**Powered lifting assist suit: product brief**

**Who and why**
- Warehouse and care staff lift loads of up to 25 kg by hand all day, and their lower backs suffer.
- They need a worn, powered suit that helps straighten the trunk against the thighs. Arms, knees and feet stay free.

**Performance**
- Assist at each hip: 39 N m for the seconds of a lift, 17 N m without a time limit.
- Follows the hip at up to 150 degrees a second.
- Free hip travel: at least 115 degrees forward and 20 back from the trunk's line.
- 4 hours of mixed work on a charge. The wearer changes the battery without tools.

**Fit and size**
- Hip breadth up to 370 mm over work clothes. A fitter may set the size.
- No wider than 650 mm when standing, at the largest setting, for narrow aisles.
- At most 7 kg with battery.

**Safety and service**
- A stop control within the wearer's reach that works even if the software hangs.
- With the power off, the wearer can still walk and sit.
- Where moving leg parts close on the hip housing, 25 mm stays free for a finger at both ends of travel (ISO 13854).
- A hip unit can be exchanged without opening the electronics.

**Environment**
- Indoors, with dust and sweat. No washing down.

**Volume and cost**
- 100 suits a year.
- Works cost up to 6,500 euros. Tooling up to 10,000 euros in all.

**Our means**
- We have a general machine shop, sheet-metal and welding bays, a sewing room and electronics assembly. Regular suppliers cover castings, forgings, mouldings, extrusions, composites, printed parts, springs, gears and coatings.

## Design

**What a lift asks of the hips**

A 25 kg load held half a metre ahead puts 25 × 9.81 × 0.5 = 123 N m on the hips, before the trunk's own weight. Two hips at 39 N m return 78 of that. The cuff's centre lies 233 mm from the hip axis, so each pad presses with 39 / 0.233 = 167 N. With the thigh fully inward the lever shortens to 206 mm and the force rises to 190 N. The pad then lies 157 mm inboard of the hip bearing and tilts it with 30 N m. In a lift, that is the worst case for everything between cuff and frame.

**Motor behind the hip, not on it**

Motor, spring and reducer in one line on the hip axis would need no belt. But a 33 mm motor and an 8 mm spring, less the 8 mm pulley they save, add 33 mm a side. The suit is 623 mm wide at its largest setting, so it would grow to 689 and miss the 650 limit. I put the motor 95 mm behind the hip axis and join the two with a toothed belt.

The belt also gears 2:1. With the 50:1 strain wave set that makes 100:1. At 70% efficiency the motor gives 39 / (100 × 0.7) = 0.56 N m at peak and 0.24 at the steady rating. It can hold 0.55 without end, so the reducer sets both hip ratings. Without the belt's 2:1 the motor would need 1.1 N m.

At 150 degrees a second the motor turns at 2,500 rpm. Its constant is 0.56 N m / 7.9 A = 0.071 V s/rad, so it generates 18.6 V against a 25.2 V pack.

The reducer comes as a component set, and I turn its base, housing and cap in 7075. A 40 × 51 × 5 crossed roller bearing carries the output shaft. The 30 N m tilt is about 0.66 kN across its roller circle. Eight M4 screws hold the flexspline by friction: 8 × 5.6 kN × 0.15 × 12 mm = 80 N m, against about 55 when a leg stops dead.

**Measuring the push with a spring**

Motor current alone would hide what the rotor's own inertia takes, and a rigid drive would send the rotor's momentum into the gearing when a leg stops dead. A torque sensor on the output would need a cable across the moving joint. Instead a spiral spring of 8 × 1 mm steel strip sits between motor and first pulley, with an angle detector on each side of it. At 0.31 N m a radian it winds about 100 degrees at peak. The same compliance at the output would turn only 0.7 degrees, which is far harder to read. A steel finger stops the spring at 160 degrees either way.

The detectors' magnets sit in non-magnetic metal: a stainless 303 input shaft and an aluminium holder on the motor. Everything electrical stays on the frame's side, so no cable crosses the hip.

**Letting the thigh go where it wants**

One sideways hinge would tie the cuff's tilt to its sideways place, and a thigh keeps to no such rule. Two parallel hinges, 128 mm apart, let it move about 70 mm in and 65 out and stay upright. A swivel at the cuff adds 15 degrees each way.

The links are milled 7075, because the inboard pad twists them. The upper link's 24 × 8 mm neck sees 190 N × 0.178 m = 34 N m, or 83 MPa of shear. The neck runs forward of the hub and the fork lies outside the housing, which keeps the finger gap.

The cuff's rigid arm is 4.76 mm 7075, laser-cut and rolled. At its 44 mm wide root it bears 190 N × 88 mm / 166 mm³ = 101 MPa, and an estimated 200 at the edge of its countersunk hole. A 2 mm ABS shell continues round the thigh and springs open.

**Carrying the reaction to the trunk**

Each drive hangs on a 6.35 mm 7075 plate. With the thigh level, the offset pad bends its 48 mm neck across the plate with about 25 N m, or 78 MPa; the hip torque in its plane adds 16. At the threaded holes for the side plate I estimate 205 with the thigh under the hip, against a yield of about 500.

A 22 × 1.5 mm 6061 tube runs from each drive to a welded back frame. If one tube took all 39 N m it would bear 84 MPa. A laminated back shell could be lighter, but needs a mould and fixes the width. Here the sockets shift along rows of holes in 16.5 mm steps, and the belt has matching holes. That gives three widths: 349, 382 and 415 mm between the drives' inner faces, 6 less at their domes.

**Covers without tools**

The covers, cases, resistor guard and control unit are thirteen different plastic pieces. Thirteen moulds do not fit into 10,000 euros, so all are printed in PA12. Most walls are 2 mm, and threads in them are metal inserts. Cost also favours pieces that serve both sides: the drive plate and motor plate turn over, and the reducer housing turns 30 degrees left or right to place the hip stops. Most metal parts are turned, milled or laser-cut, and soft parts are cut and sewn.

**Power, stop and cables**

A 100 Wh lithium-ion pack slides onto blade contacts in the back case, under a lid with two thumb screws. Above it sit one driver board per motor and the main board. The stop button on the chest strap feeds the motor relay's coil and the gate drivers' enable line directly, with no processor between.

Lowering a load returns energy to the pack. If the pack is disconnected, a comparator switches in a 5.6 ohm resistor at 31.5 V. The resistor is bolted to the frame, with a thermal cut-out in series.

Each drive has one 8 mm loom. It runs up the side tube to a push-pull plug outside the back case. The 14 mm plug passes the socket's 15 mm hole.

**Building and servicing it**

The output bearing and shaft go into the reducer housing first, then flexspline, input group and drive plate. The motor, already carrying spring and first pulley, follows; the belt is tensioned by sliding the motor plate in its slots. Shells close the drive. Looms go up the tubes, and drives, tubes and frame are joined. Boards, resistor guard, belt, harness, legs and battery come last. To exchange a drive, the fitter frees the belt and side plate, pulls the plug, takes the split grommet off the tube's upper socket, loosens the lower socket and draws out the loom.

**Check against the brief**

- 39 and 17 N m: to be tested. The sums above hold for a single lift, but fatigue at the threaded holes and the tubes' key holes has to be worked out, and the bearing's moment rating is still to be confirmed with its supplier.
- 150 degrees a second: to be tested under load; 6.6 V remain to drive the current. With the seven cells nearly empty, at about 21 V, only 2.4 remain, and the winding's resistance must show whether that is enough.
- Hip travel: met, 125 forward and 20 back, with fixed stops 5 degrees beyond.
- 4 hours: to be tested; 100 Wh allows 25 W on average.
- Battery change without tools: met, with the suit taken off.
- Hip breadth 370 mm: met, 409 between the domes and 380 inside the belt at the largest setting.
- Width 650 mm: met, 623 over the cuffs' release levers at the largest setting.
- 7 kg: missed. I budgeted 6.8, but the pieces add up to about 7.2. To get back to the budget, 0.4 kg must come off the printed walls, the welded back frame and the milled parts, whose strength and stiffness then have to be worked out again. The design below doesn't have this yet, and it can't be released until the weight is put right and the resistor's guard has passed its test.
- Finger gap: to be tested. It is about 28 mm at the forward stop and 30 at the back one. With the stop pins 5 degrees further out it would be 25 with nothing to spare, and the give of the stop buffers or the scatter of a printed dome could take it below. Squeezed flat, the buffers give 3 degrees, which still leaves about 27 mm; the scatter of the domes has to be measured. The link's round hub turns 7 mm from the motor dome, but that gap never closes.
- Stop without software: met by the circuit, to be proved on each suit.
- Moving with the power off: to be tested. The gearing can be driven backward and there is no brake. But no control then cancels the drive's inertia, some 6 N m in walking, and the friction that adds to it isn't known yet.
- Drive exchange: met, the plug sits outside the case, and its 14 mm pass the socket's 15 mm hole and the tube's 19 mm bore.
- Arms, knees and feet free: met, nothing holds the arms, and the cuffs end about 280 mm from the hip axis, above the knee.
- Dust and sweat: to be tested. The reducer is sealed, but the cases have vents. These need a filter or the boards a coating, and neither is in the model yet.
- Cost: not costed. Printed covers and shared left and right pieces serve it, but works cost and tooling must both be added up from quotes before release.

I accept some weak spots. The drive's inertia is about 0.5 kg m² at the hip, felt as some 6 N m in walking unless the control cancels it. The spring sits ahead of the belt and reducer, so it doesn't see their friction. The links come in one length, and the side straps have no adjuster. One hazard I don't accept, and it stays open: if both the resistor's switch and the relay fail, the bar that carries the resistor gets very hot before the cut-out opens. That could burn someone who reaches into the 20 mm gap above the resistor, between frame and case. So a printed guard closes the gap: its 5 mm slots let the heat out and keep fingers out, and it comes off by two screws with the case in place. A test with both faults set still has to show that the guard, the cushion and the frame round it stay safe to touch.

design.py (build123d, millimetres) builds the pieces and their assembly, and ends with product, the parts list, where each made piece names the folder of its shop programs. Part 1 of 4:

FILE: design.py
"""Powered lifting assist suit: two series-elastic hip drives, hinged thigh links, cuffs, waist belt, back unit and harness."""
from functools import cache
from math import acos, asin, atan2, copysign, cos, degrees, dist, hypot, pi, radians, sin, sqrt, tan

from build123d import *


# ---- Pose and skeleton. The wearer faces -y; hand is -1 on the wearer's right and 1 on the left.
hands = (-1, 1)
hip_height, trunk_lean, thigh_swing = 270, 12, 24
flexion = trunk_lean + thigh_swing
hip_forward, hip_back, stop_margin = 125, 20, 5
spread_out, spread_in, lower_swing, pad_swing = 30, 34, 30, 15
drive_x, drive_rise = 209.5, 7.5  # outer face of the sub-frame; the motor lies this far above the trunk's level
upper_length, middle_length, lower_length = 80, 128, 24
link_offset, link_turn, link_tilt = 24, 6, 4.5  # the upper hinge stands ahead of the thigh's line, and the link slants back and in from it to the cuff

# ---- Stock sheet and fits
frame_plate, thick_plate, plate, thin_plate, sheet, thin_sheet = 6.35, 4.76, 3.04, 2.28, 1.52, 1.21
lead_in, slip, tight, bearing_tight, print_gap, laser_gap = 0.3, 0.02, 0.02, 0.01, 0.3, 0.2
clearance = {2: 2.2, 3: 3.4, 4: 4.5, 5: 5.5, 6: 6.6}
pitch = {2: 0.4, 3: 0.5, 4: 0.7, 5: 0.8, 6: 1.0, 36: 0.75}
wide_clearance = 3.6  # ISO 273 coarse, for M3 screws that stand far apart in printed pieces
insert_length = {3: 5, 4: 6}


def polar(r, angle, x=0, y=0):
    return x + r * cos(radians(angle)), y + r * sin(radians(angle))


def bolt_circle(d, count, first=0):
    return [polar(d / 2, first + 360 * k / count) for k in range(count)]


def corners(x, y, about=(0, 0)):
    return [(about[0] + i * x, about[1] + j * y) for i, j in ((1, 1), (-1, 1), (-1, -1), (1, -1))]


# ---- Hip drive: z runs outward along the hip axis from the sub-frame's outer face, x toward the motor
belt_pitch, belt_width, belt_back, belt_line = 3, 6, 1.2, 0.38  # HTD 300-3M-6
small_teeth, large_teeth, groove_width, groove_depth, tooth_face = 24, 48, 2, 1.25, 7
motor_x, reducer_ratio, belt_z = 95.3, 50, -12.5
small_r, large_r = (round(n * belt_pitch / 2 / pi - belt_line, 2) for n in (small_teeth, large_teeth))
teeth_low, teeth_high = belt_z - tooth_face / 2, belt_z + tooth_face / 2
spline_d, spline_z, spline_width, cup_d, cup_top, cup_boss = 70, 4.5, 6, 50.6, 18.5, 3  # strain wave component set, size 20
spline_top = spline_z + spline_width
base_pilot, housing_d, housing_top, cap_pilot, cap_top = 50, 76, 28.5, 58, 33  # the pilots are turned to H7/g6
roller_bore, roller_d, roller_z, roller_top = 40, 51, 22, 27  # crossed roller bearing 40 x 51 x 5
nip, cap_gap = 0.15, 0.2  # the cap seats on its outer ring, which may be 0.075 narrow, and on nothing else
nut_thread, nut_d, nut_low, nut_holes, nut_hole = 36, 44, 19, bolt_circle(40, 4), 2  # a ring nut clamps the inner ring with 3 kN; it takes a pin spanner
relief_d, relief_width, journal_z = 35, 1.1, 22.4  # the thread's relief
seal_bore, seal_d, seal_width = 42, 52, 4
input_d, input_bore, input_hollow, input_flat, input_flange, wave_pilot, wave_web = 12, 7, 19, 5.5, 28, 14, 2
input_bearing, input_bearing_z = (12, 21, 5), (-6.5, -0.5)  # 6801, sealed
oring_bore, oring_groove, oring_depth, cap_groove = 54, 1.3, 0.75, 0.65  # O-rings 54 x 1, inside the bolt circles
cup_pilot, link_pilot, shaft_face, link_z, link_top = 12, 20, 33.5, 42, 50
boss_z, link_seat, link_recess = shaft_face + thick_plate, 43.5, 9.5  # the stop arm lies between the shaft's face and the link's boss
spline_circle, cap_circle = 62, 67
cap_bolts = [polar(cap_circle / 2, a) for a in (0, 50, 120, 180, -120, -50)]
wave_bolts, cup_bolts, link_bolts = bolt_circle(21, 4), bolt_circle(24, 8, 22.5), bolt_circle(32, 4, 45)
cup_dowels, cup_dowel, cup_dowel_seat = bolt_circle(27, 2), 3, 5
cup_pin, diamond_d, diamond_land, diamond_angle = cup_dowels[0], 2.99, 0.8, 30  # one of the flexspline's two dowel holes takes a diamond pin, its head at the low limit of g6
link_dowel, dowel_d, dowel_length, dowel_seat, dowel_hole, dowel_slot = (-16, 0), 4, 14, 6, 4.03, 5
shaft_reliefs, shaft_relief, shaft_relief_depth = [polar(15.5, a) for a in (0, 90, 270)], 7, 3
base_reliefs, base_relief, base_relief_depth = bolt_circle(35.5, 8), 10, 7
housing_reliefs, housing_relief, housing_relief_depth = [polar(31.75, h * a) for a in (15, 105, 135, 165) for h in hands], 6, 14.5
housing_thread, cap_thread, cup_thread, link_thread = 9.5, 6.5, 8.2, 7
stop_r, stop_pin, stop_length, stop_seat, stop_sleeve, stop_turn = 33, 6, 22, 12, 9, 30
stop_angle = 150 - (hip_forward + hip_back) / 2 - stop_margin  # the stop arm and a buffer take up 30 degrees at each end
stop_posts = [polar(stop_r, a) for a in (stop_angle, -stop_angle)]
reducer_bolts, housing_bolts = bolt_circle(spline_circle, 6), bolt_circle(spline_circle, 6, stop_turn)  # housing and cap are fitted turned, to the left or the right
motor_d, motor_length, motor_shaft, motor_pilot, motor_flat, motor_turn = 76, 33, 8, 22, 3.5, 22.5  # the shaft is ordered with a flat, an M4 hole, and a seat for the magnet's holder
rotor_d, rotor_width = 42, 12
motor_bolts, slide_bolts = bolt_circle(40, 4, motor_turn), corners(37, 37)
motor_plate_d, motor_plate_width, motor_window, slide_travel = 116, 88, 90, 3
motor_posts, motor_post_length = [(0, 51), (0, -51)], 40
pulley_bearing, drum_d, drum_thickness = (8, 16, 5), 67, 3  # 688
# The spring is clamped at both ends: 0.31 N m a radian; at peak torque 100 degrees and 580 MPa, on its stop 890 MPa; its coils never touch.
spring_width, spring_thickness, spring_start, spring_step, spring_halves, spring_bend = 8, 1, 12, 2, 6, 4.5
spring_z, hub_d, hub_slot, spring_room = teeth_low - drum_thickness - 0.5 - spring_width / 2, 16, spring_thickness - tight, 0.5
hub_end, tang_y = spring_z - spring_width / 2 - spring_room, motor_flat + spring_thickness / 2
lug_x, lug_length, inner_jaw, outer_jaw = 28.5, 10, 3.2, 2  # the pulley's slit lug, which clamps the outer tang
lug_in, lug_out, lug_end = lug_x - spring_thickness / 2 - inner_jaw, lug_x + spring_thickness / 2 + outer_jaw, hub_end - thin_sheet
finger_width, finger_length, spring_pin, spring_pin_length, spring_pin_spot = 7.5, 29, 2, 6, (0, -6)  # the spring's stop, which meets the lug either way
spring_travel = round(180 - degrees(atan2(lug_length / 2, lug_in) + asin(finger_width / 2 / hypot(lug_in, lug_length / 2))))
drum_holes, drum_hole = [polar(21.5, a) for a in (145, 90, -90, -145)], 13  # on the lug's side, to balance it
wheel_holes, wheel_hole = bolt_circle(28, 4, 45), 10
pillars, low_pillar = bolt_circle(80, 3, 60), 12
bracket_z, motor_bracket_z = -frame_plate - low_pillar - thin_plate, plate + motor_post_length
encoder_d, encoder_height, encoder_bolts, encoder_pilot = 22, 9, [(0, 14.5), (0, -14.5)], 12
magnet_d, magnet_height, magnet_seat, magnet_nose, magnet_gap = 6, 2.5, 6.05, 9, 1
input_end, rotor_top, holder_top = bracket_z + magnet_gap, plate + motor_length, motor_bracket_z + thin_plate - magnet_gap
holder_pilot, holder_pilot_length = 6, 4
cable_windows, cable_window = [(41, 32), (41, -32)], 14
neck_width, neck_root, neck_flare, neck_length = 48, 5, (14, 30), 90
rear_rim, front_rim = 52, 38  # between its screws the sub-frame is cut back to these radii

# ---- Hip case
front_r, rear_r, waist_r, wall = 50, 65, 100, 2
inner_face, seam_z, deck_z, cap_seam, cap_crown = -35, 4, 41, 42, 63  # the deck covers the hip's stops
inner_edge, deck_edge, cap_edge, cap_rise, cap_ring = 9, 9, 11, 3, 41
lip_wall, lip_height, boss_d = 1.2, 3, 8
shell_bolts = [polar(43.5, 135), polar(43.5, -135), polar(59, 25, motor_x), polar(59, -25, motor_x)]
inner_rise, inner_crown_r = 3, 52  # the inner shell is domed over the spring, and propped on the sub-frame round it
shell_props, prop_d = [polar(48.5, h * a, motor_x) for a in (75, 140) for h in hands], 5
dome_bolts = bolt_circle(116, 3)
vent_angles, vent_size = (-60, -70, -80, -90, -100), (3, 18)

# ---- Tube sockets and side tubes, in the trunk's frame: x left, y back, z up from the hip axis
tube_d, tube_wall, tube_radius, tube_angle, tube_rise = 22, 1.5, 50, 65, 22
socket_width, socket_height, socket_length, socket_depth, socket_axis, socket_corner, socket_slit = 42, 27, 44, 40, 13.5, 5, 1.5
socket_y, socket_mouth, upper_mouth, socket_passage = 20, 118, 307, 15
bolt_x, socket_middle = 16.5, -socket_length / 2  # bolt_x is also the step, a side, between the suit's three widths
socket_bolts, clamp_bolts, clamp_seat = corners(bolt_x, 13, (0, socket_middle)), [(16, -16), (16, -28)], 21
socket_dowels, socket_dowel, socket_dowel_seat = [(h * bolt_x, socket_middle) for h in hands], 10, 6
key_face, key_recess, key_length, key_dog, key_hole_d = 17, 6.5, 8, (3.5, 2), 3.6  # an M5 dog-point screw clocks the tube in each socket
socket_bore, socket_thread = tube_d + 0.1, 9.2
socket_x = drive_x - frame_plate - socket_axis
cover_bolt, cover_top = -22, 22
loom_d, loom_bend, plug_d, plug_flats, plug_length, plug_thread = 8, 24, 14, 12.6, 30, 11

# ---- Side plate, which carries the belt: x back, y up from the socket's mouth, z outward from the sub-frame's inner face
mount_height, mount_plate, mount_size, mount_y, mount_window, leg_size = 35.5, 5, (45, 62), -63, (22, 48), (9, 22)
leg_y, belt_levels = -57, (-88, -38)
leg_bolts, side_plate_bolts = corners(bolt_x, 6, (0, leg_y)), [(h * bolt_x, y) for y in belt_levels for h in hands]
size_holes, strip_size = [k * bolt_x for k in range(-2, 3)], (78, 14)

# ---- Thigh link: x runs down the thigh from the joint above, z outward
hub_r, bar_width, bar_thickness, knuckle, fork_width, fork_gap, fork_r = 23.5, 24, 10, 19, 40, 26.2, 8
hinge_z, fork_web, lug_round = link_z + fork_r, 5, 6  # the fork lies wholly outside the case's deck
neck_back, neck_start, neck_end, hub_blend = 8, 20, 46, 12  # forward of the hub, so that 25 stay free for a finger at both stops
pin_d, pin_bush, pin_groove, clip_width, pin_end = 8, (8, 10, 10, 15), 6, 0.7, 2.4
bar_pocket, bar_pocket_depth = (80, 14), 3  # shallow, as the pad lies inboard of the bar and twists it
boss_r, boss_height, stud_d, stud_bush, stud_flange = 18, 12, 12, (12, 14, 6, 20), 3
swing_r, swing_pin, swing_slot, swing_length, swing_depth, swing_angle, lever_screw = 13, 5, 5.4, 10, 6.5, 40, 8
stud_dowels, stud_flats, stud_nose, thrust_d = [polar(swing_r, a) for a in (-30, -150)], 9, 2, 20  # the dowels lie behind the screw, where the arm isn't bent
swing_spots = {h: polar(swing_r, swing_angle + 90 + (90 - link_turn) * h, lower_length) for h in hands}  # each link has its pin in one of them, so a cuff seats only with its shell in front

# ---- Soft goods
webbing, cloth, foam, stiffener, belt_sheet = 1.5, 1, 8, 2, 1.5
bar_d, loop_r, lay_gap = 3.5, 1.75, 0.2
long_tail, short_tail, fold_length = 150, 100, 8  # webbing to pull tight or let out
key_hole = 7  # in the pads, over each screw
# The rigid arm has the radius of an adult's thigh. Beyond it the shell is drawn in on a slim one, and springs open to 185 across; girths 450 to 610.
thigh_r, inner_r, cuff_ahead, cuff_tail, arm_arc, cuff_arc, cuff_flat, cuff_back = 76, 50, 13, 42, 100, 175, 46, 70
cuff_height, cuff_ends, band_width, arm_width, facing, binding = 88, 60, 50, 44, 5, 7
panel_arc, panel_height, panel_corner = (30, 122), 62, 8  # the panel sewn on the cuff's front
arm_heel, arm_taper, arm_tip = (19, 34), 20, 16  # the arm is widest, and has no hole, where it is bent most
heel_screw, arm_screws, cuff_buckle_length, buckle_bolts = 13, (72, 92), 42, [(12, 15), (12, -15)]
belt_half = drive_x - frame_plate - mount_height
belt_front, belt_rear, belt_level, belt_height, waist_strap_level, waist_bar = -108, 128, 52, 100, 38, 27  # buckle and back of the belt
strap_x, strap_width, chest_width, pad_width, chest_y, chest_z, shoulder_top = 108, 38, 25, 62, -100, 408, 550
chest_buckle_x, chest_bar, lock_bars = 36, 19, (26, 48)
keeper_width, keeper_span, keeper_height = 15, 53, 9  # tapes that hold the control cable on the left shoulder

# ---- Back unit: x to the wearer's right, y up from the hip axis, z rearward from the frame's front face
frame_y, frame_low, frame_top, frame_half, rail_width, frame_corner = 135, 268, 454, 127, 28, 6
cross_y, cross_size, cross_wall, cross_length, cross_access = upper_mouth - socket_middle, (40, 20), 2, 336, 8
wing_lap = 2  # the wings for the side straps lap the cross tube, short of its access holes
post_x, post_size, post_wall, post_end = 72, 20, 1.5, 450
resistor_y, resistor_size, resistor_bar, resistor_bolts = 381, (49, 28.5, 15), 32, [(19.85, 10.7), (-19.85, -10.7)]  # 50 W aluminium-housed resistor, style HS50
cutout_x, cutout_d, cutout_height, cutout_tab, cutout_bolts = 42, 16, 9, 14, [(12, 0), (-12, 0)]  # disc thermostat, style KSD301
guard_taps, guard_ear, guard_height, guard_bridge, guard_slot, guard_pitch = [(89, 446), (-89, 446)], 10, 6, 8, (5, 14), 8  # its screws stand beside the case
clip_y, clip_bore, clip_band, clip_reach = 433, 5, (8, 1.2), 9  # the control cable slides in this clip
top_anchor, low_anchor, anchor_pitch, anchor_size = 441, 286, 20, (34, 12)
case_width, case_low, case_top, case_corner, case_rim, case_back, case_edge, case_split = 160, 205, 465, 26, 40, 54, 11, 291
case_floor = plate + wall
case_bolts, case_foot = [(x, y) for a, y in ((post_x, 280), (40, 446)) for x in (a, -a)], 9
cover_bolts, lid_bolts = [(x, y) for a, y in ((73, case_split + 14), (42, case_top - 7)) for x in (a, -a)], [(73, 250), (-73, 250)]
battery_size, battery_y, battery_z = (132, 74, 38), 250, 8
battery_low, battery_top = battery_y - battery_size[1] / 2, battery_y + battery_size[1] / 2
blades, blade_size, blade_block, blade_bolts = (-9, -3, 3, 9), (0.8, 7, 14), (24, 9, 20), [(h * 19, battery_top + 5.5) for h in hands]
ledge_height, latch_width, latch_z, latch_barb = 32, 16, 34, 0.8
board_z, board_thickness = 11, 1.6
driver_size, driver_spots, driver_holes = (66, 80), [(34, 337), (-34, 337)], corners(29, 36)
main_size, main_spot, main_holes = (132, 60), (0, 415), corners(62, 26) + [(0, 26), (0, -26)]
entry_y, entry_z, entry_pad, entry_wall, switch_z = 425, 26, 20, 3.5, 27
gland_y, gland_z, gland_d, gland_af, gland_length, gland_thread = 398, 17, 8, 11, 14, 6
sounder_spot, sound_holes = (55, -10), [(0, 0), *bolt_circle(8, 6)]  # on the main board, and in the cover over it
brake_entry, brake_entry_d, brake_wire = (-51, resistor_y), 14, 1.8
cushion_size, cushion_y = (140, 180, 20), 361
remote_size, remote_cable, remote_bolts, remote_buttons, button_sizes = (58, 30, 15), 4, [(24.5, 10.5), (-24.5, -10.5)], [(-14, 0), (14, 0)], (12, 8)
stop_head, mode_head, remote_centre = (18, 10), (10, 4), 113  # across and high: a gloved finger on one head clears the other
remote_gate, remote_wall, remote_stitches = (remote_buttons[0][0], 7.3), 1.7, corners(9, 9)
remote_lamps, lamp_d, lamp_length = [(x, remote_gate[1]) for x in (0, 11)], 6, 9  # charge and mode; they look up at the wearer

# ---- Frames
trunk = Pos(0, 0, hip_height) * Rot(trunk_lean, 0, 0)
back = trunk * Plane((0, frame_y, 0), (-1, 0, 0), (0, 1, 0)).location
pack = back * Pos(0, 0, cross_size[1])  # the case lies behind the frame's tubes
drive = {h: trunk * Plane((h * drive_x, 0, 0), (0, *polar(1, drive_rise)), (h, 0, 0)).location for h in hands}
motor = {h: drive[h] * Pos(motor_x, 0) for h in hands}
upper = {h: drive[h] * Rot(0, 0, h * (270 - drive_rise - flexion)) for h in hands}
link = {h: upper[h] * Rot(0, 0, h * link_turn) for h in hands}
middle = {h: link[h] * Pos(upper_length, -h * link_offset, hinge_z) * Rot(0, link_tilt, 0) for h in hands}
lower = {h: middle[h] * Pos(middle_length, 0) * Rot(0, -link_tilt, 0) for h in hands}
arm_lift = foam + stiffener
stud_face = thick_plate + stud_flange
cuff = {h: lower[h] * Pos(lower_length, 0) * Rot(0, 0, -h * link_turn) * Plane((0, 0, -fork_r - 1 - stud_face - arm_lift - thigh_r), (0, 0, 1), (h, 0, 0)).location for h in hands}
upright = Rot(0, 0, -drive_rise)  # the trunk's directions, seen from the left drive
over = Rot(180, 0, 0)


# ======== Shared features
def broken(points, size=lead_in):
    """A turned outline (r, z), anticlockwise, with each square outside corner chamfered; (r, z, c) has its own chamfer."""
    out = []
    for before, point, after in zip([points[-1], *points], points, [*points[1:], points[0]]):
        a, p, b = (Vector(*q[:2]) for q in (before, point, after))
        c = point[2] if len(point) > 2 else size
        if c and p.X > 0 and (p - a).normalized().cross((b - p).normalized()).Z > 0.99:
            out += [tuple(p + (q - p).normalized() * c)[:2] for q in (a, b)]
        else:
            out.append(tuple(point[:2]))
    return out


def section(points):
    with BuildSketch(Plane.XZ) as sketch:
        Polygon(*points, align=None)
    return sketch.sketch


def ring(bore, outside, z0, z1):
    return section([(bore / 2, z0), (outside / 2, z0), (outside / 2, z1), (bore / 2, z1)])


def posts(spots, d, z0, z1, mode=Mode.ADD):
    with Locations(*[(x, y, (z0 + z1) / 2) for x, y in spots]):
        Cylinder(d / 2, abs(z1 - z0), mode=mode)


def holes(spots, d, z0, z1):
    posts(spots, d, z0, z1, Mode.SUBTRACT)


def tapped(spots, d, face, depth):
    """Blind threads from z = face; the tap drill goes three pitches further."""
    holes(spots, d, face, face + depth)
    holes(spots, d - pitch[d], face, face + depth + 3 * pitch[d] * depth / abs(depth))


def countersunk(spots, d, face, depth):
    with Locations(*[(x, y, face) for x, y in spots]):
        CounterSinkHole(clearance[d] / 2, 1.12 * d, depth, 90)


def insert_holes(spots, d, face, way):
    holes(spots, d + 1, face, face + way * (insert_length[d] + 2))


def round_edges(shape, z, radius):
    fillet(shape.edges().filter_by(lambda e: abs(e.bounding_box().min.Z - z) + abs(e.bounding_box().max.Z - z) < 1e-3), radius)


def mirrored(shape, plane=Plane.XZ):
    with BuildPart() as part:
        add(shape)
        mirror(about=plane, mode=Mode.REPLACE)
    return part.part


# ======== Straps, pads and rolled strip: a course in the XY plane, and rows (distance along it, low edge, high edge)
def ahead(at, length, turn):
    r = length / radians(turn) if turn else 0
    return at * Pos(0, r) * Rot(0, 0, turn) * Pos(0, -r) if turn else at * Pos(length, 0)


def course(start, heading, *moves):
    """Runs (distance, length, turn, place) from moves: a straight length, or (degrees to the left, radius)."""
    at, s, runs = Pos(*start) * Rot(0, 0, heading), 0, []
    for move in moves:
        length, turn = (radians(abs(move[0])) * move[1], move[0]) if isinstance(move, tuple) else (move, 0)
        runs.append((s, length, turn, at))
        at, s = ahead(at, length, turn), s + length
    return runs


def through(*points):
    """Start, heading and moves through points (x, y, corner radius)."""
    ways = [degrees(atan2(b[1] - a[1], b[0] - a[0])) for a, b in zip(points, points[1:])]
    turns = [0, *((b - a + 180) % 360 - 180 for a, b in zip(ways, ways[1:])), 0]
    cuts = [p[2] * tan(radians(abs(t) / 2)) if t else 0 for p, t in zip(points, turns)]
    moves = []
    for k, (a, b) in enumerate(zip(points, points[1:])):
        moves += [dist(a[:2], b[:2]) - cuts[k] - cuts[k + 1], *([(turns[k + 1], b[2])] if turns[k + 1] else [])]
    return [points[0][:2], ways[0], *moves]


def loop(way, tail):
    """Moves that take webbing round a buckle's bar and back onto itself, as a tail to bar-tack; the course is its middle."""
    r, slant, ease = loop_r + webbing / 2, 25, 6
    drop = r * (1 + cos(radians(slant))) - ease * (1 - cos(radians(slant))) - webbing - lay_gap
    return [(way * (180 + slant), r), drop / sin(radians(slant)), (-way * slant, ease), tail]


def adjusted(way, tail, start, heading, *moves):
    """A strap whose moves end at an adjuster. Its tail lies back along it, and ends in a sewn fold that can't run through."""
    turn, back_moves = loop(way, 0)[:-1], []
    bight = course((0, 0), 0, *turn)
    for move in [moves[-1] + spot(bight, reach(bight)).position.X, *moves[-2::-1]]:
        if tail > 0 and isinstance(move, tuple):
            r = move[1] - copysign(webbing + lay_gap, way * move[0])
            back_moves.append((-copysign(min(abs(move[0]), degrees(tail / r)), move[0]), r))
            tail -= radians(abs(move[0])) * r
        elif tail > 0:
            back_moves.append(min(move, tail))
            tail -= move
    return course(start, heading, *moves, *turn, *back_moves, *loop(-way, fold_length))


def reach(runs):
    return runs[-1][0] + runs[-1][1]


def spot(runs, s, lift=0):
    """The place at distance s, lift to the right of the course; x points along it."""
    s0, length, turn, at = next((run for run in runs if s <= run[0] + run[1] + 1e-6), runs[-1])
    return ahead(at, s - s0, turn * (s - s0) / length if s > s0 else 0) * Pos(0, -lift)


def plain(runs, width, level=0):
    return [(s, level - width / 2, level + width / 2) for s in (0, reach(runs))]


def edges_at(rows, s):
    a, b = next(pair for pair in zip(rows, rows[1:]) if s <= pair[1][0] + 1e-6)
    return [u + (v - u) * (s - a[0]) / (b[0] - a[0]) for u, v in zip(a[1:], b[1:])]


def stations(runs, rows):
    inside = [run[0] for run in runs if rows[0][0] < run[0] < rows[-1][0] and all(abs(run[0] - row[0]) > 1e-3 for row in rows)]
    return sorted([row[0] for row in rows] + inside)


def band(runs, rows, t, lift=None, corner=0, eyes=(), window=None):
    """Sheet of thickness t along a course, from lift to lift + t on its right (or centred); eyes are (distance, height, diameter), a window is rows."""
    mid = 0 if lift is None else lift + t / 2

    def across(s):
        low, high = edges_at(rows, s)
        at = Plane(spot(runs, s, mid) * Pos(0, 0, (low + high) / 2))
        return Face.make_rect(t, high - low, Plane(at.origin, at.y_dir, at.x_dir))

    marks = stations(runs, rows)
    with BuildPart() as part:
        for a, b in zip(marks, marks[1:]):
            s0, length, turn, at = next(run for run in runs if (a + b) / 2 < run[0] + run[1])
            (low_a, high_a), (low_b, high_b) = edges_at(rows, a), edges_at(rows, b)
            if not turn:
                with BuildSketch(Plane(spot(runs, a, mid) * Rot(90, 0, 0))):
                    Polygon((0, low_a), (b - a, low_b), (b - a, high_b), (0, high_a), align=None)
                extrude(amount=t / 2, both=True)
            elif abs(low_a - low_b) + abs(high_a - high_b) < 1e-6:
                centre = (at * Pos(0, length / radians(turn))).position
                revolve(across(a), Axis(centre, (0, 0, turn)), abs(turn) * (b - a) / length)
            else:
                loft([across(a + (b - a) * k / 6) for k in range(7)])
        if corner:
            tips = [(spot(runs, s, mid) * Pos(0, 0, z)).position for s in (marks[0], marks[-1]) for z in edges_at(rows, s)]
            fillet([part.edges().sort_by(lambda e: (e.center() - tip).length)[0] for tip in tips], corner)
        for s, z, d in eyes:
            with Locations(spot(runs, s, mid) * Pos(0, 0, z) * Rot(90, 0, 0)):
                Cylinder(d / 2, t + 2, mode=Mode.SUBTRACT)
        if window:
            add(band(runs, window, t + 2, mid - t / 2 - 1), mode=Mode.SUBTRACT)
    return part.part


# ======== Reducer
input_seat, pulley_bore = (input_bearing[1] - bearing_tight) / 2, (pulley_bearing[1] - bearing_tight) / 2
input_journal, roller_seat, roller_journal = (input_d + bearing_tight) / 2, (roller_d - bearing_tight) / 2, (roller_bore + bearing_tight) / 2
base_low, base_rib = input_bearing_z[0], (input_bearing_z[0] + input_bearing[2], input_bearing_z[1])
base_outline = broken([
    (input_seat, base_low), (base_pilot / 2 - slip / 2, base_low, 0.5), (base_pilot / 2 - slip / 2, 0), (spline_d / 2 - slip, 0),
    (spline_d / 2 - slip, spline_z, 0.5), (input_seat, spline_z), (input_seat, base_rib[1]), (9.5, base_rib[1], 0), (9.5, base_rib[0], 0), (input_seat, base_rib[0])])
housing_outline = broken([
    (spline_d / 2, 0.3, 0.8), (housing_d / 2, 0.3), (housing_d / 2, housing_top, 0.5), (cap_pilot / 2, housing_top), (cap_pilot / 2, roller_top - nip),
    (roller_seat, roller_top - nip), (roller_seat, roller_z), (24, roller_z), (24, cup_top + 0.5), (26.5, cup_top + 0.5), (26.5, spline_top), (spline_d / 2, spline_top)])
cap_outline = broken([
    (24, roller_top), (cap_pilot / 2 - slip, roller_top), (cap_pilot / 2 - slip, housing_top + cap_gap), (housing_d / 2, housing_top + cap_gap), (housing_d / 2, cap_top),
    (seal_d / 2, cap_top, 0.5), (seal_d / 2, cap_top - seal_width), (24, cap_top - seal_width)])
input_outline = broken([
    (0, input_end + magnet_height), (magnet_seat / 2, input_end + magnet_height), (magnet_seat / 2, input_end), (magnet_nose / 2, input_end), (magnet_nose / 2, teeth_low),
    (input_journal, teeth_low, 0.5), (input_journal, spline_z), (7.2, spline_z, 0), (7.2, spline_z + 0.5), (input_flange / 2, spline_z + 0.5),
    (input_flange / 2, spline_top - wave_web), (wave_pilot / 2 - slip / 2, spline_top - wave_web), (wave_pilot / 2 - slip / 2, spline_top), (0, spline_top)])
assist_low, assist_top, assist_hollow, assist_bore = cup_top - 2.5, boss_z + 4, cup_top + 2, 16
assist_outline = broken([
    (0, assist_low), (cup_pilot / 2 - slip / 2, assist_low), (cup_pilot / 2 - slip / 2, cup_top), (nut_thread / 2, cup_top, 0.5), (nut_thread / 2, journal_z),
    (roller_journal, journal_z), (roller_journal, roller_top), (seal_bore / 2, roller_top, 0), (seal_bore / 2, shaft_face, 0.5), (link_pilot / 2 - slip / 2, shaft_face),
    (link_pilot / 2 - slip / 2, assist_top, 0.5), (assist_bore / 2, assist_top), (assist_bore / 2, assist_hollow), (0, assist_hollow)])
holder_outline = broken([
    (0, rotor_top - holder_pilot_length), (holder_pilot / 2 - slip, rotor_top - holder_pilot_length), (holder_pilot / 2 - slip, rotor_top), (magnet_nose / 2, rotor_top),
    (magnet_nose / 2, holder_top), (magnet_seat / 2, holder_top), (magnet_seat / 2, holder_top - magnet_height), (0, holder_top - magnet_height)])


def nut_outline(bore=nut_thread):
    mouth = lead_in + (nut_thread - bore) / 2
    return broken([(bore / 2, nut_low, mouth), (nut_d / 2, nut_low), (nut_d / 2, roller_z), (bore / 2, roller_z, mouth)])


def face_groove(face, way, depth=oring_depth):
    revolve(ring(oring_bore, oring_bore + 2 * oring_groove, face, face + way * depth), Axis.Z, mode=Mode.SUBTRACT)


def make_reducer_base():
    with BuildPart() as part:
        revolve(section(base_outline), Axis.Z)
        face_groove(spline_z, -1)
        holes(reducer_bolts, 4.3, 0, spline_z)
        holes(base_reliefs, base_relief, input_bearing_z[0], input_bearing_z[0] + base_relief_depth)
    return part.part


def make_reducer_housing():
    with BuildPart() as part:
        revolve(section(housing_outline), Axis.Z)
        tapped(housing_bolts, 4, spline_top, housing_thread)
        tapped(cap_bolts, 3, housing_top, -cap_thread)
        holes(stop_posts, stop_pin - tight, housing_top - stop_seat - 0.5, housing_top)
        face_groove(spline_top, 1)
        holes(housing_reliefs, housing_relief, spline_top, spline_top + housing_relief_depth)
    return part.part


def make_bearing_cap():
    with BuildPart() as part:
        revolve(section(cap_outline), Axis.Z)
        countersunk(cap_bolts, 3, cap_top, 6)
        holes(stop_posts, stop_pin + 0.1, housing_top, cap_top)
        face_groove(roller_top, 1, cap_groove)
    return part.part


def make_input_shaft():
    """Of austenitic steel, which leaves the field of the magnet in its nose alone."""
    with BuildPart() as part:
        revolve(section(input_outline), Axis.Z)
        holes(wave_bolts, 3, spline_z + 0.5, spline_top)
        holes([(0, 0)], input_bore, spline_top - input_hollow, spline_top)
        with Locations((-input_flat, 0, teeth_low)):
            Box(2, input_d, tooth_face, align=(Align.MAX, Align.CENTER, Align.MIN), mode=Mode.SUBTRACT)  # flat for the set screw
    return part.part


def make_assist_shaft():
    """The flexspline's boss seats flat on its face. Eight M4 12.9 at 4.5 N m hold 80 N m there by friction; the pilot centres it, and a diamond pin clocks it."""
    with BuildPart() as part:
        revolve(section(assist_outline), Axis.Z)
        revolve(ring(relief_d, nut_thread, journal_z - relief_width, journal_z), Axis.Z, mode=Mode.SUBTRACT)
        tapped(cup_bolts, 4, cup_top, cup_thread)
        holes([cup_pin], cup_dowel - tight, cup_top, cup_top + cup_dowel_seat)
        holes([cup_pin], cup_dowel - 0.2, cup_top, cup_top + cup_dowel_seat + 0.7)
        tapped(link_bolts, 5, shaft_face, -link_thread)
        holes([link_dowel], dowel_d - tight, shaft_face - dowel_seat, shaft_face)
        holes(shaft_reliefs, shaft_relief, shaft_face - shaft_relief_depth, shaft_face)
    return part.part


def make_stop_arm():
    """It turns with the link, under the case's deck, between the two buffers."""
    with BuildPart() as part:
        with BuildSketch(Plane.XY.offset(shaft_face)) as sketch:
            Circle(seal_bore / 2 + 1)
            Rectangle(stop_r, bar_width, align=(Align.MIN, Align.CENTER))
            fillet(sketch.vertices().filter_by(lambda v: v.X > 0), 2)
        extrude(amount=thick_plate)
        for spots, d in (([(0, 0)], link_pilot + laser_gap), (link_bolts, clearance[5]), ([link_dowel], dowel_d + laser_gap)):
            holes(spots, d, shaft_face, boss_z)
    return part.part


def make_bearing_nut():
    with BuildPart() as part:
        revolve(section(nut_outline()), Axis.Z)
        holes(nut_holes, nut_hole, nut_low, roller_z)
    return part.part


def make_magnet_holder():
    """It carries the motor's magnet 5.8 clear of the steel shaft."""
    with BuildPart() as part:
        revolve(section(holder_outline), Axis.Z)
    return part.part


# ======== Belt stage and spring
drum_low, pulley_seat = teeth_low - drum_thickness, belt_z - pulley_bearing[2] / 2
first_outline = broken([
    (hub_d / 2 + 0.5, drum_low), (drum_d / 2, drum_low, 0), (drum_d / 2, teeth_low), (small_r, teeth_low), (small_r, teeth_high), (pulley_bore, teeth_high),
    (pulley_bore, pulley_seat), (7, pulley_seat), (7, drum_low + 2), (hub_d / 2 + 0.5, drum_low + 2)])
second_outline = broken([
    (input_journal + slip / 2, teeth_low), (large_r, teeth_low), (large_r, teeth_high), (large_r + 2.5, teeth_high), (large_r + 2.5, teeth_high + 1), (7.2, teeth_high + 1),
    (7.2, input_bearing_z[0]), (input_journal + slip / 2, input_bearing_z[0])])
hub_outline = broken([
    (motor_shaft / 2 + slip / 2, hub_end), (hub_d / 2, hub_end), (hub_d / 2, drum_low + 1.5), (5.2, drum_low + 1.5), (5.2, pulley_seat), (motor_shaft / 2 + slip / 2, pulley_seat)])
spring_span, spring_drop = spring_start + spring_halves * spring_step + lug_x, lug_length / 2 + tang_y - spring_bend  # the last two quarter turns lead into the lug
spring_course = course((1 - hub_d / 2, tang_y), 0, hub_d / 2 - 1 + spring_start - spring_bend, (-90, spring_bend), *[(-180, spring_start + k * spring_step) for k in range(spring_halves)],
                       (-90, (spring_span + spring_drop) / 2), (-90, (spring_span - spring_drop) / 2), lug_length)
tang_hole = (reach(spring_course) - lug_length / 2, 0, 3.2)


def pulley_grooves(r, teeth):
    # HTD 3M grooves with straight flanks
    with BuildSketch(Plane.XY.offset(teeth_low)) as sketch:
        with PolarLocations(r - groove_depth + 2, teeth):
            SlotOverall(4, groove_width)
    return sketch.sketch


def make_first_pulley():
    with BuildPart() as part:
        revolve(section(first_outline), Axis.Z)
        extrude(pulley_grooves(small_r, small_teeth), tooth_face, mode=Mode.SUBTRACT)
        holes(drum_holes, drum_hole, drum_low, teeth_low)
        with Locations((-lug_out, 0, drum_low)):
            Box(lug_out - lug_in, lug_length, drum_low - lug_end, align=(Align.MIN, Align.CENTER, Align.MAX))
        with Locations((-lug_x, 0, spring_z + spring_width / 2)):
            Box(spring_thickness + slip, lug_length, 2 * spring_width, align=(Align.CENTER, Align.CENTER, Align.MAX), mode=Mode.SUBTRACT)
        with Locations(Plane.YZ):
            holes([(0, spring_z)], clearance[3], -lug_out, -lug_x)
            holes([(0, spring_z)], 3, -lug_x, -lug_in)
    return part.part


def make_second_pulley():
    with BuildPart() as part:
        revolve(section(second_outline), Axis.Z)
        extrude(pulley_grooves(large_r, large_teeth), tooth_face, mode=Mode.SUBTRACT)
        holes(wheel_holes, wheel_hole, teeth_low, teeth_high + 1)
        with Locations(Plane((0, 0, belt_z), z_dir=(-1, 0, 0))):
            Cylinder(2, large_r + 1, align=(Align.CENTER, Align.CENTER, Align.MIN), mode=Mode.SUBTRACT)  # M4 set screw
    return part.part


def make_spring_hub():
    with BuildPart() as part:
        revolve(section(hub_outline), Axis.Z)
        with Locations((0, tang_y, hub_end)):
            Box(hub_d + 2, hub_slot, spring_width + spring_room, align=(Align.CENTER, Align.CENTER, Align.MIN), mode=Mode.SUBTRACT)  # holds the tang on the shaft's flat
        holes([spring_pin_spot], spring_pin - tight, hub_end, lug_end + spring_pin_length)
    return part.part


def make_spiral_spring():
    return band(spring_course, plain(spring_course, spring_width), spring_thickness, eyes=[tang_hole])


def make_spring_stop():
    with BuildPart() as part:
        with BuildSketch() as sketch:
            Circle(hub_d / 2 + 1)
            Rectangle(finger_length, finger_width, align=(Align.MIN, Align.CENTER))
            fillet(sketch.vertices().filter_by(lambda v: v.X > 0), 2)
        extrude(amount=thin_sheet / 2, both=True)
        holes([(0, 0)], clearance[4] - laser_gap, -thin_sheet, thin_sheet)
        holes([spring_pin_spot], spring_pin + 0.1, -thin_sheet, thin_sheet)
    return part.part


# ======== Drive plates
def lobes(inset, z=0):
    """The hip case's outline, less inset all round: two lobes and a hollow waist."""
    a, b = front_r + waist_r, rear_r + waist_r
    x = (a * a - b * b + motor_x ** 2) / 2 / motor_x
    centre, rear = Vector(x, sqrt(a * a - x * x)), Vector(motor_x, 0)
    p, q = centre.normalized() * (front_r - inset), rear + (centre - rear).normalized() * (rear_r - inset)
    p2, q2 = Vector(p.X, -p.Y), Vector(q.X, -q.Y)
    with BuildSketch(Plane.XY.offset(z)) as sketch:
        with BuildLine():
            ThreePointArc(p, (inset - front_r, 0), p2)
            RadiusArc(p2, q2, waist_r + inset)
            ThreePointArc(q2, (motor_x + rear_r - inset, 0), q)
            RadiusArc(q, p, waist_r + inset)
        make_face()
    return sketch.sketch


def on_arm(x, y):
    """A point of the sub-frame's arm, from the middle of the socket's mouth."""
    return tuple((upright * Pos(socket_y + x, socket_mouth + y)).position)[:2]


arm_bolts, arm_dowels, leg_taps = ([on_arm(*p) for p in spots] for spots in (socket_bolts, socket_dowels, leg_bolts))
slide_taps = [(motor_x + x, y) for x, y in slide_bolts]


def make_sub_frame():
    """Under peak torque, with the thigh under the hip, it bears 205 MPa at the side plate's threads."""
    neck = [(socket_width / 2, 0), (socket_width / 2, -neck_flare[0]), (neck_width / 2, -neck_flare[1]), (neck_width / 2, -neck_length)]
    with BuildPart() as part:
        with BuildSketch(Plane.XY.offset(-frame_plate)) as sketch:
            add(lobes(wall + 0.6))
            Polygon(*[on_arm(-x, y) for x, y in neck], *[on_arm(x, y) for x, y in neck[::-1]], align=None)
            fillet([sketch.vertices().sort_by_distance((*on_arm(h * neck_width / 2, y), 0))[0] for h in hands for y in (0, front_r - socket_mouth - 4)], neck_root)
            with Locations((motor_x, 0)):
                Circle(motor_window / 2, mode=Mode.SUBTRACT)
                for a, span in ((0, 11), (90, 28), (-90, 28)):
                    SlotArc(Edge.make_circle(rear_rim + 8, start_angle=a - span, end_angle=a + span), 16, mode=Mode.SUBTRACT)
            for a, span in ((-96, 22), (158, 7), (-158, 7)):
                SlotArc(Edge.make_circle(front_rim + 7, start_angle=a - span, end_angle=a + span), 14, mode=Mode.SUBTRACT)
            with Locations((49, 0)):
                SlotOverall(34, 17, rotation=90, mode=Mode.SUBTRACT)
        extrude(amount=frame_plate)
        for spots, d in (([(0, 0)], base_pilot), (reducer_bolts + arm_bolts, clearance[4]), (shell_bolts, clearance[3]), (pillars + slide_taps + leg_taps, 4),
                         (arm_dowels, dowel_hole), ([on_arm(0, cover_bolt)], 3), (cable_windows, cable_window)):
            holes(spots, d, -frame_plate, 0)
    return part.part


def make_motor_plate():
    with BuildPart() as part:
        with BuildSketch() as sketch:
            Circle(motor_plate_d / 2)
            Rectangle(motor_plate_width, motor_plate_d + 2, mode=Mode.INTERSECT)
            fillet(sketch.vertices(), 4)
            with Locations(*slide_bolts):
                SlotCenterToCenter(slide_travel, clearance[4], mode=Mode.SUBTRACT)
            for a in (0, 90, 180, 270):
                SlotArc(Edge.make_circle(32.5, start_angle=a - 26, end_angle=a + 26), 14, mode=Mode.SUBTRACT)
        extrude(amount=plate)
        for spots, d in (([(0, 0)], motor_pilot + 0.3), (motor_bolts, clearance[4]), (motor_posts, 3), (corners(19, 45), 11)):
            holes(spots, d, 0, plate)
    return part.part


def spider(feet, d):
    with BuildSketch() as sketch:
        Circle(18)
        for foot in feet:
            SlotCenterPoint((foot[0] / 2, foot[1] / 2), foot, 12)
        with Locations(*feet):
            Circle((d + 0.1) / 2, mode=Mode.SUBTRACT)
        with Locations(*encoder_bolts):
            Circle(1, mode=Mode.SUBTRACT)  # M2
        Circle((encoder_pilot + slip) / 2, mode=Mode.SUBTRACT)
    return sketch.sketch


def make_motor_bracket():
    with BuildPart() as part:
        extrude(spider(motor_posts, 3), thin_plate)
    return part.part


def make_hip_bracket():
    with BuildPart() as part:
        extrude(spider(pillars, 4), thin_plate)
    return part.part


def make_side_plate():
    """A plate for the belt on two solid legs; the drive's leads pass between them."""
    with BuildPart() as part:
        with BuildSketch(Plane.XY.offset(-mount_height)):
            with Locations((0, mount_y)):
                RectangleRounded(*mount_size, 5)
                RectangleRounded(*mount_window, 5, mode=Mode.SUBTRACT)
        extrude(amount=mount_plate)
        with BuildSketch():
            with Locations(*[(h * bolt_x, leg_y) for h in hands]):
                Rectangle(*leg_size)
        extrude(amount=mount_plate - mount_height)
        holes(leg_bolts, clearance[4], -mount_height, 0)
        holes(leg_bolts, 7.4, -mount_height, mount_plate - mount_height)
        holes(side_plate_bolts, 4, -mount_height, mount_plate - mount_height)
    return part.part


def make_belt_strip():
    """It is bonded inside the belt's stiffener, and spreads the screws' grip."""
    with BuildPart() as part:
        with BuildSketch():
            RectangleRounded(*strip_size, 4)
        extrude(amount=-sheet)
        holes([(x, 0) for x in size_holes], clearance[4], -sheet, 0)
    return part.part


# ======== Hip case (left; the right one is its mirror)
def lobed_body(inset, z0, z1, edge_z, edge):
    with BuildPart() as part:
        extrude(lobes(inset, z0), z1 - z0, dir=(0, 0, 1))
        round_edges(part, edge_z, edge - inset)
    return part.part


def inner_crown(inset):
    with BuildPart() as part:
        with BuildSketch(Plane.XZ):
            with BuildLine():
                Polyline((0, inset - inner_rise), (0, inset + 1), (inner_crown_r, inset + 1), (inner_crown_r, inset))
                TangentArc((0, inset - inner_rise), (inner_crown_r, inset), tangent=(1, 0))
            make_face()
        revolve(axis=Axis.Z)
    return Pos(motor_x, 0, inner_face) * part.part


@cache
def make_left_inner_shell():
    with BuildPart() as bosses:
        posts(shell_bolts, boss_d + 2, inner_face, -frame_plate)
        add(lobed_body(wall / 4, inner_face + wall / 4, seam_z, inner_face + wall / 4, inner_edge), mode=Mode.INTERSECT)
    with BuildPart() as part:
        add(lobed_body(0, inner_face, seam_z, inner_face, inner_edge))
        add(inner_crown(0))
        add(lobed_body(wall, inner_face + wall, seam_z + 1, inner_face + wall, inner_edge), mode=Mode.SUBTRACT)
        add(inner_crown(wall), mode=Mode.SUBTRACT)
        add(bosses.part)
        posts(shell_props, prop_d, inner_face + wall / 2, -frame_plate - print_gap)
        holes(shell_bolts, wide_clearance, inner_face, 0)
        holes(shell_bolts, 6.2, inner_face, -frame_plate - 3)
        with Locations(upright * Pos(socket_y, front_r + 3, -27)):
            Box(neck_width + 6, 28, 40, align=(Align.CENTER, Align.CENTER, Align.MIN), mode=Mode.SUBTRACT)  # way for the neck and the cables
        with Locations(upright * Pos(socket_y, front_r + 3, -frame_plate - print_gap)):
            Box(neck_width / 2 + neck_root + 1, 28, 20, align=(Align.MIN, Align.CENTER, Align.MIN), mode=Mode.SUBTRACT)  # for the neck's root
        with Locations(*[upright * Pos(socket_y + h * bolt_x, socket_mouth + leg_y, inner_face) for h in hands]):
            Box(leg_size[0] + 1, leg_size[1] + 1, 10, align=(Align.CENTER, Align.CENTER, Align.MIN), mode=Mode.SUBTRACT)  # and for the side plate's legs
    return part.part


@cache
def make_left_middle_shell():
    rear = [(motor_x, 0)]
    with BuildPart() as part:
        add(lobed_body(0, seam_z, deck_z, deck_z, deck_edge))
        posts(rear, 2 * rear_r, seam_z, cap_seam)
        add(lobed_body(wall, seam_z - 1, deck_z - wall, deck_z - wall, deck_edge), mode=Mode.SUBTRACT)
        holes(rear, 2 * (rear_r - wall), seam_z, cap_seam)
        extrude(lobes(wall + print_gap, seam_z - lip_height), lip_height, dir=(0, 0, 1))  # lapped seam
        extrude(lobes(wall / 2, seam_z), 2, dir=(0, 0, 1))
        extrude(lobes(wall + print_gap + lip_wall, seam_z - lip_height), lip_height + 2, dir=(0, 0, 1), mode=Mode.SUBTRACT)
        posts(shell_bolts, boss_d, 0, seam_z)
        posts(shell_bolts, boss_d + 1.6, seam_z, 12)
        insert_holes(shell_bolts, 3, 0, 1)
        dome_spots = [(motor_x + x, y) for x, y in dome_bolts]
        posts(dome_spots, boss_d + 3, cap_seam - 11, cap_seam - lip_height - print_gap)
        insert_holes(dome_spots, 3, cap_seam - lip_height - print_gap, -1)
        holes([(0, 0)], seal_bore + 2, deck_z - wall, deck_z)
        with Locations(*[Pos(motor_x, 0, 19) * Rot(0, 0, a) * Pos(rear_r - 1, 0) for a in vent_angles]):
            Box(5, *vent_size, mode=Mode.SUBTRACT)
    return part.part


def make_right_inner_shell():
    return mirrored(make_left_inner_shell())


def make_right_middle_shell():
    return mirrored(make_left_middle_shell())


def dome(inset, z0):
    r, rim = rear_r - inset, cap_crown - cap_rise - inset
    with BuildSketch(Plane.XZ) as sketch:
        with BuildLine():
            Polyline((0, cap_crown - inset), (0, z0), (r, z0), (r, rim))
            TangentArc((0, cap_crown - inset), (r, rim), tangent=(1, 0))
        make_face()
        fillet(sketch.vertices().sort_by_distance((r, rim, 0))[0], cap_edge - inset)
    return sketch.sketch


def make_outer_shell():
    seat, lip = cap_seam - lip_height - print_gap, rear_r - wall - print_gap
    with BuildPart() as bosses:
        posts(dome_bolts, boss_d + 1, seat, cap_crown)
        revolve(dome(wall / 2, seat), Axis.Z, mode=Mode.INTERSECT)
    with BuildPart() as part:
        revolve(dome(0, cap_seam), Axis.Z)
        revolve(dome(wall, cap_seam - 1), Axis.Z, mode=Mode.SUBTRACT)
        revolve(section([(lip - lip_wall, cap_seam - lip_height), (lip, cap_seam - lip_height), (lip, cap_seam), (rear_r - 1, cap_seam), (rear_r - 1, cap_seam + 4), (lip - lip_wall, cap_seam + 1.5)]), Axis.Z)
        add(bosses.part)
        holes(dome_bolts, clearance[3], seat, cap_crown)
        holes(dome_bolts, 6.2, seat + 14, cap_crown)
        revolve(ring(2 * cap_ring, 2 * cap_ring + 3, cap_crown - cap_rise * (cap_ring / rear_r) ** 2 - 0.7, cap_crown), Axis.Z, mode=Mode.SUBTRACT)
    return part.part


# ======== Tube sockets, their covers and the side tubes
def make_tube_socket():
    """z along the tube from the mouth, y from the mounting face."""
    with BuildPart() as part:
        with BuildSketch() as sketch:
            Polygon((-socket_width / 2, 0), (socket_width / 2, 0), (socket_width / 2, socket_height), (-7, socket_height), (-socket_width / 2, socket_axis - 1), align=None)
            fillet(sketch.vertices().filter_by(lambda v: v.Y > 1), socket_corner)
        extrude(amount=-socket_length)
        with Locations((0, socket_axis)):
            CounterBoreHole(socket_passage / 2, socket_bore / 2, socket_depth, socket_length)
            CounterSinkHole(1, socket_bore / 2 + 0.5, 12, 90)
            Box(socket_width, socket_slit, 3 * socket_length, align=(Align.MIN, Align.CENTER, Align.CENTER), mode=Mode.SUBTRACT)
        with Locations(Plane.XZ):
            holes(socket_bolts, 4, 0, -socket_thread)
            holes(socket_bolts, 4 - pitch[4], 0, -socket_thread - 3 * pitch[4])
            holes(clamp_bolts, 4, 0, -socket_axis)
            holes(clamp_bolts, clearance[4], -socket_axis, -socket_height)
            holes(clamp_bolts, 7.6, -clamp_seat, -socket_height)
            holes(socket_dowels, dowel_d - tight, 0, -socket_dowel_seat)
            holes(socket_dowels, dowel_d - 0.2, 0, -socket_dowel_seat - 0.7)
        with Locations(Plane.YZ):
            holes([(socket_axis, socket_middle)], 5, -key_face, 0)
            holes([(socket_axis, socket_middle)], key_recess, -socket_width / 2, -key_face)
    return part.part


# height along the tube from the socket's mouth, half width, outer and inner face from the mounting face, corner radius
cover_rows = [(-76, 27.5, 12.5, -30, 8), (-62, 27.5, 13, -30, 9), (-48, 28, 13.5, -30, 10), (-34, 28, 14, -30, 10), (-20, 27.5, 14, -30, 10), (-6, 26.5, 13, -30, 10),
              (8, 23, 9, -29.5, 11), (cover_top, 14.5, 0, -27, 13)]


def cover_body(inset, rows):
    with BuildPart() as part:
        for y, half, outer, inner, r in rows:
            with BuildSketch(Plane((0, y, (outer + inner) / 2), (1, 0, 0), (0, 1, 0))):
                RectangleRounded(2 * (half - inset), outer - inner - 2 * inset, r - inset)
        loft()
    return part.part


@cache
def cover_shell():
    """x back, y up from the socket's mouth, z outward from its mounting face."""
    with BuildPart() as part:
        add(cover_body(0, cover_rows))
        add(cover_body(wall, cover_rows), mode=Mode.SUBTRACT)
        posts([(0, cover_bolt)], boss_d + 2, frame_plate, 13)
        extrude(Pos(-socket_y, -socket_mouth) * Rot(0, 0, drive_rise) * lobes(-0.4, -40), 60, dir=(0, 0, 1), mode=Mode.SUBTRACT)
        holes([(0, cover_bolt)], clearance[3], 0, 15)
        holes([(0, cover_bolt)], 6.4, frame_plate + 4, 15)
        with Locations(*[(h * bolt_x, leg_y + leg_size[1] / 2 + 0.5, -mount_height) for h in hands]):
            Box(leg_size[0] + 1, 40, 20, align=(Align.CENTER, Align.MAX, Align.MIN), mode=Mode.SUBTRACT)  # way for the side plate's legs
    return part.part


def socket_cover(shell):
    with BuildPart() as part:
        add(shell)
        holes(clamp_bolts, 8, -socket_height + 6, -34)  # for the clamp screws
        with Locations(Plane.YZ):
            holes([(socket_middle, -socket_axis)], 6, -30, -socket_width / 2)  # for the key screw
    return part.part


def make_left_socket_cover():
    return socket_cover(cover_shell())


def make_right_socket_cover():
    return socket_cover(mirrored(cover_shell(), Plane.YZ))

tube_shift = (strap_x - socket_x, frame_y + plate + cross_size[1] + socket_axis - socket_y)
tube_slant = (hypot(*tube_shift) - 2 * tube_radius * (1 - cos(radians(tube_angle)))) / sin(radians(tube_angle))
tube_upper = upper_mouth + socket_depth - socket_mouth - tube_rise - 2 * tube_radius * sin(radians(tube_angle)) - tube_slant * cos(radians(tube_angle))
tube_course = course((0, -socket_depth), 90, socket_depth + tube_rise, (-tube_angle, tube_radius), tube_slant, (tube_angle, tube_radius), tube_upper)
cover = {h: trunk * Plane((h * (drive_x - frame_plate), socket_y, socket_mouth), (0, h, 0), (h, 0, 0)).location for h in hands}
low_socket = {h: cover[h] * Rot(-90, 0, 0) for h in hands}
top_socket = {h: pack * Pos(-h * strap_x, upper_mouth, plate) * Rot(90, 0, 0) for h in hands}
tube = {h: trunk * Plane((h * socket_x, socket_y, socket_mouth), (h * tube_shift[0], tube_shift[1], 0), (tube_shift[1], -h * tube_shift[0], 0)).location for h in hands}
key_place = Pos(0, socket_axis, socket_middle) * Rot(0, -90, 0)  # z runs from the tube's axis to the key screw
tube_keys = [tube[h].inverse() * socket[h] * key_place for h in hands for socket in (low_socket, top_socket)]  # a tube serves either side


def make_side_tube():
    with BuildPart() as part:
        for s, length, turn, at in tube_course:
            with BuildSketch(Plane(at * Rot(0, 90, 0))):
                Circle(tube_d / 2)
                Circle(tube_d / 2 - tube_wall, mode=Mode.SUBTRACT)
            if turn:
                revolve(axis=Axis((at * Pos(0, length / radians(turn))).position, (0, 0, turn)), revolution_arc=abs(turn))
            else:
                extrude(amount=length)
        with Locations(*tube_keys):
            Cylinder(key_hole_d / 2, tube_d, align=(Align.CENTER, Align.CENTER, Align.MIN), mode=Mode.SUBTRACT)
    return part.part


# ======== Thigh links
def fork_holes(x, y, z):
    with Locations(Pos(x, y, z) * Rot(90, 0, 0)):
        Cylinder(pin_d / 2, fork_width + 2, mode=Mode.SUBTRACT)


crank_x, fork_top = upper_length - fork_r - fork_web, hinge_z + fork_r
hub_bolts, hub_dowel = bolt_circle(2 * hypot(*link_bolts[0]), 4, 45 - link_turn), polar(link_dowel[0], -link_turn)


@cache
def make_left_upper_link():
    """-y is forward. Under peak torque, with the hinges fully inward, it bears 185 MPa."""
    tip, front = upper_length + fork_r, neck_back + bar_width
    with BuildPart() as part:
        with BuildSketch(Plane.XY.offset(link_z)) as sketch:
            Circle(hub_r)
            rear_edge = [(0, neck_back), (neck_end, neck_back), (crank_x, link_offset - fork_width / 2), (tip, link_offset - fork_width / 2)]
            front_edge = [(0, front - neck_start), (neck_start, front), (neck_end, front), (crank_x, link_offset + fork_width / 2), (tip, link_offset + fork_width / 2)]
            Polygon(*[(x, -y) for x, y in front_edge + rear_edge[::-1]], align=None)
            fillet(sketch.vertices().filter_by(lambda v: 1 < v.X < tip - 1 and v.Y < -1), hub_blend)
        extrude(amount=2 * fork_r)
        fillet(part.edges().filter_by(Axis.Y).group_by(Axis.X)[-1], lug_round)
        with Locations((crank_x, 0, link_top)):
            Box(120, 120, 20, align=(Align.MAX, Align.CENTER, Align.MIN), mode=Mode.SUBTRACT)
        with Locations((upper_length - fork_r, -link_offset, hinge_z)):
            Box(30, fork_gap, 30, align=(Align.MIN, Align.CENTER, Align.CENTER), mode=Mode.SUBTRACT)
        posts([(0, 0)], seal_bore, boss_z, link_z)
        holes([(0, 0)], link_pilot, boss_z, assist_top + 0.5)
        chamfer(part.edges().filter_by(GeomType.CIRCLE).filter_by(lambda e: e.is_closed and abs(e.radius - link_pilot / 2) < 1e-3).sort_by(Axis.Z)[0], lead_in)
        holes(hub_bolts, clearance[5], boss_z, link_seat)
        holes(hub_bolts, link_recess, link_seat, link_top)
        with BuildSketch(Plane.XY.offset(boss_z)):
            with Locations(hub_dowel):
                SlotOverall(dowel_slot, dowel_hole, rotation=-link_turn)  # the pilot centres the link, the dowel only clocks it
        extrude(amount=assist_top - boss_z, mode=Mode.SUBTRACT)
        fork_holes(upper_length, -link_offset, hinge_z)
    return part.part


def make_right_upper_link():
    return mirrored(make_left_upper_link())


def stop_face(angle, side):
    """Two corners of the slanted face that meets the fork's floor at that angle."""
    return [((z * sin(radians(angle)) - fork_r) / cos(radians(angle)), side * z) for z in (fork_r * sin(radians(angle)) + 1.5, knuckle / 2)]


def make_middle_link():
    def end(outward, inward):
        waist = [(6, knuckle / 2), (20, bar_thickness / 2)]
        return [*waist[::-1], *stop_face(outward, 1)[::-1], (0.5 - fork_r, 2), (0.5 - fork_r, -2), *stop_face(inward, -1), *[(x, -z) for x, z in waist]]

    with BuildPart() as part:
        with BuildSketch(Plane.XZ) as sketch:
            Polygon(*end(spread_out - link_tilt, spread_in + link_tilt), *[(middle_length - x, z) for x, z in end(spread_in + link_tilt, lower_swing - link_tilt)[::-1]], align=None)
            fillet(sketch.vertices().filter_by(lambda v: 1 < v.X < middle_length - 1), 20)
            with Locations((0, 0), (middle_length, 0)):
                Circle(pin_bush[1] / 2, mode=Mode.SUBTRACT)
        extrude(amount=bar_width / 2, both=True)
        chamfer(part.edges().filter_by(GeomType.CIRCLE).filter_by(lambda e: abs(e.radius - pin_bush[1] / 2) < 1e-3), lead_in)
        with BuildSketch(Plane.XY.offset(bar_thickness / 2)):
            with Locations((middle_length / 2, 0)):
                SlotOverall(*bar_pocket)
        extrude(amount=-bar_pocket_depth, mode=Mode.SUBTRACT)
    return part.part


def make_lower_link():
    with BuildPart() as part:
        with BuildSketch(Plane.XY.offset(-fork_r)) as sketch:
            Polygon((-fork_r, -fork_width / 2), (lower_length + boss_r, -fork_width / 2), (lower_length + boss_r, fork_width / 2), (-fork_r, fork_width / 2), align=None)
            fillet(sketch.vertices().group_by(Axis.X)[-1], boss_r)
        extrude(amount=2 * fork_r)
        fillet(part.edges().filter_by(Axis.Y).group_by(Axis.X)[0], lug_round)
        with Locations((fork_r + fork_web, 0, boss_height - fork_r)):
            Box(60, 60, 20, align=(Align.MIN, Align.CENTER, Align.MIN), mode=Mode.SUBTRACT)
        with Locations((fork_r, 0, 0)):
            Box(30, fork_gap, 30, align=(Align.MAX, Align.CENTER, Align.CENTER), mode=Mode.SUBTRACT)
        holes([(lower_length, 0)], stud_bush[1], -fork_r, fork_r)
        chamfer(part.edges().filter_by(GeomType.CIRCLE).filter_by(lambda e: abs(e.radius - stud_bush[1] / 2) < 1e-3), lead_in)
        holes(swing_spots.values(), swing_pin - tight, -fork_r, swing_depth - fork_r)
        holes(swing_spots.values(), swing_pin - 0.2, -fork_r, swing_depth + 0.7 - fork_r)
        fork_holes(0, 0, 0)
    return part.part


pin_half, groove_z = fork_width / 2 + pin_end, fork_width / 2 + 0.1
stud_shoulder = stud_face + boss_height + 2.1
stud_top = stud_shoulder + stud_nose
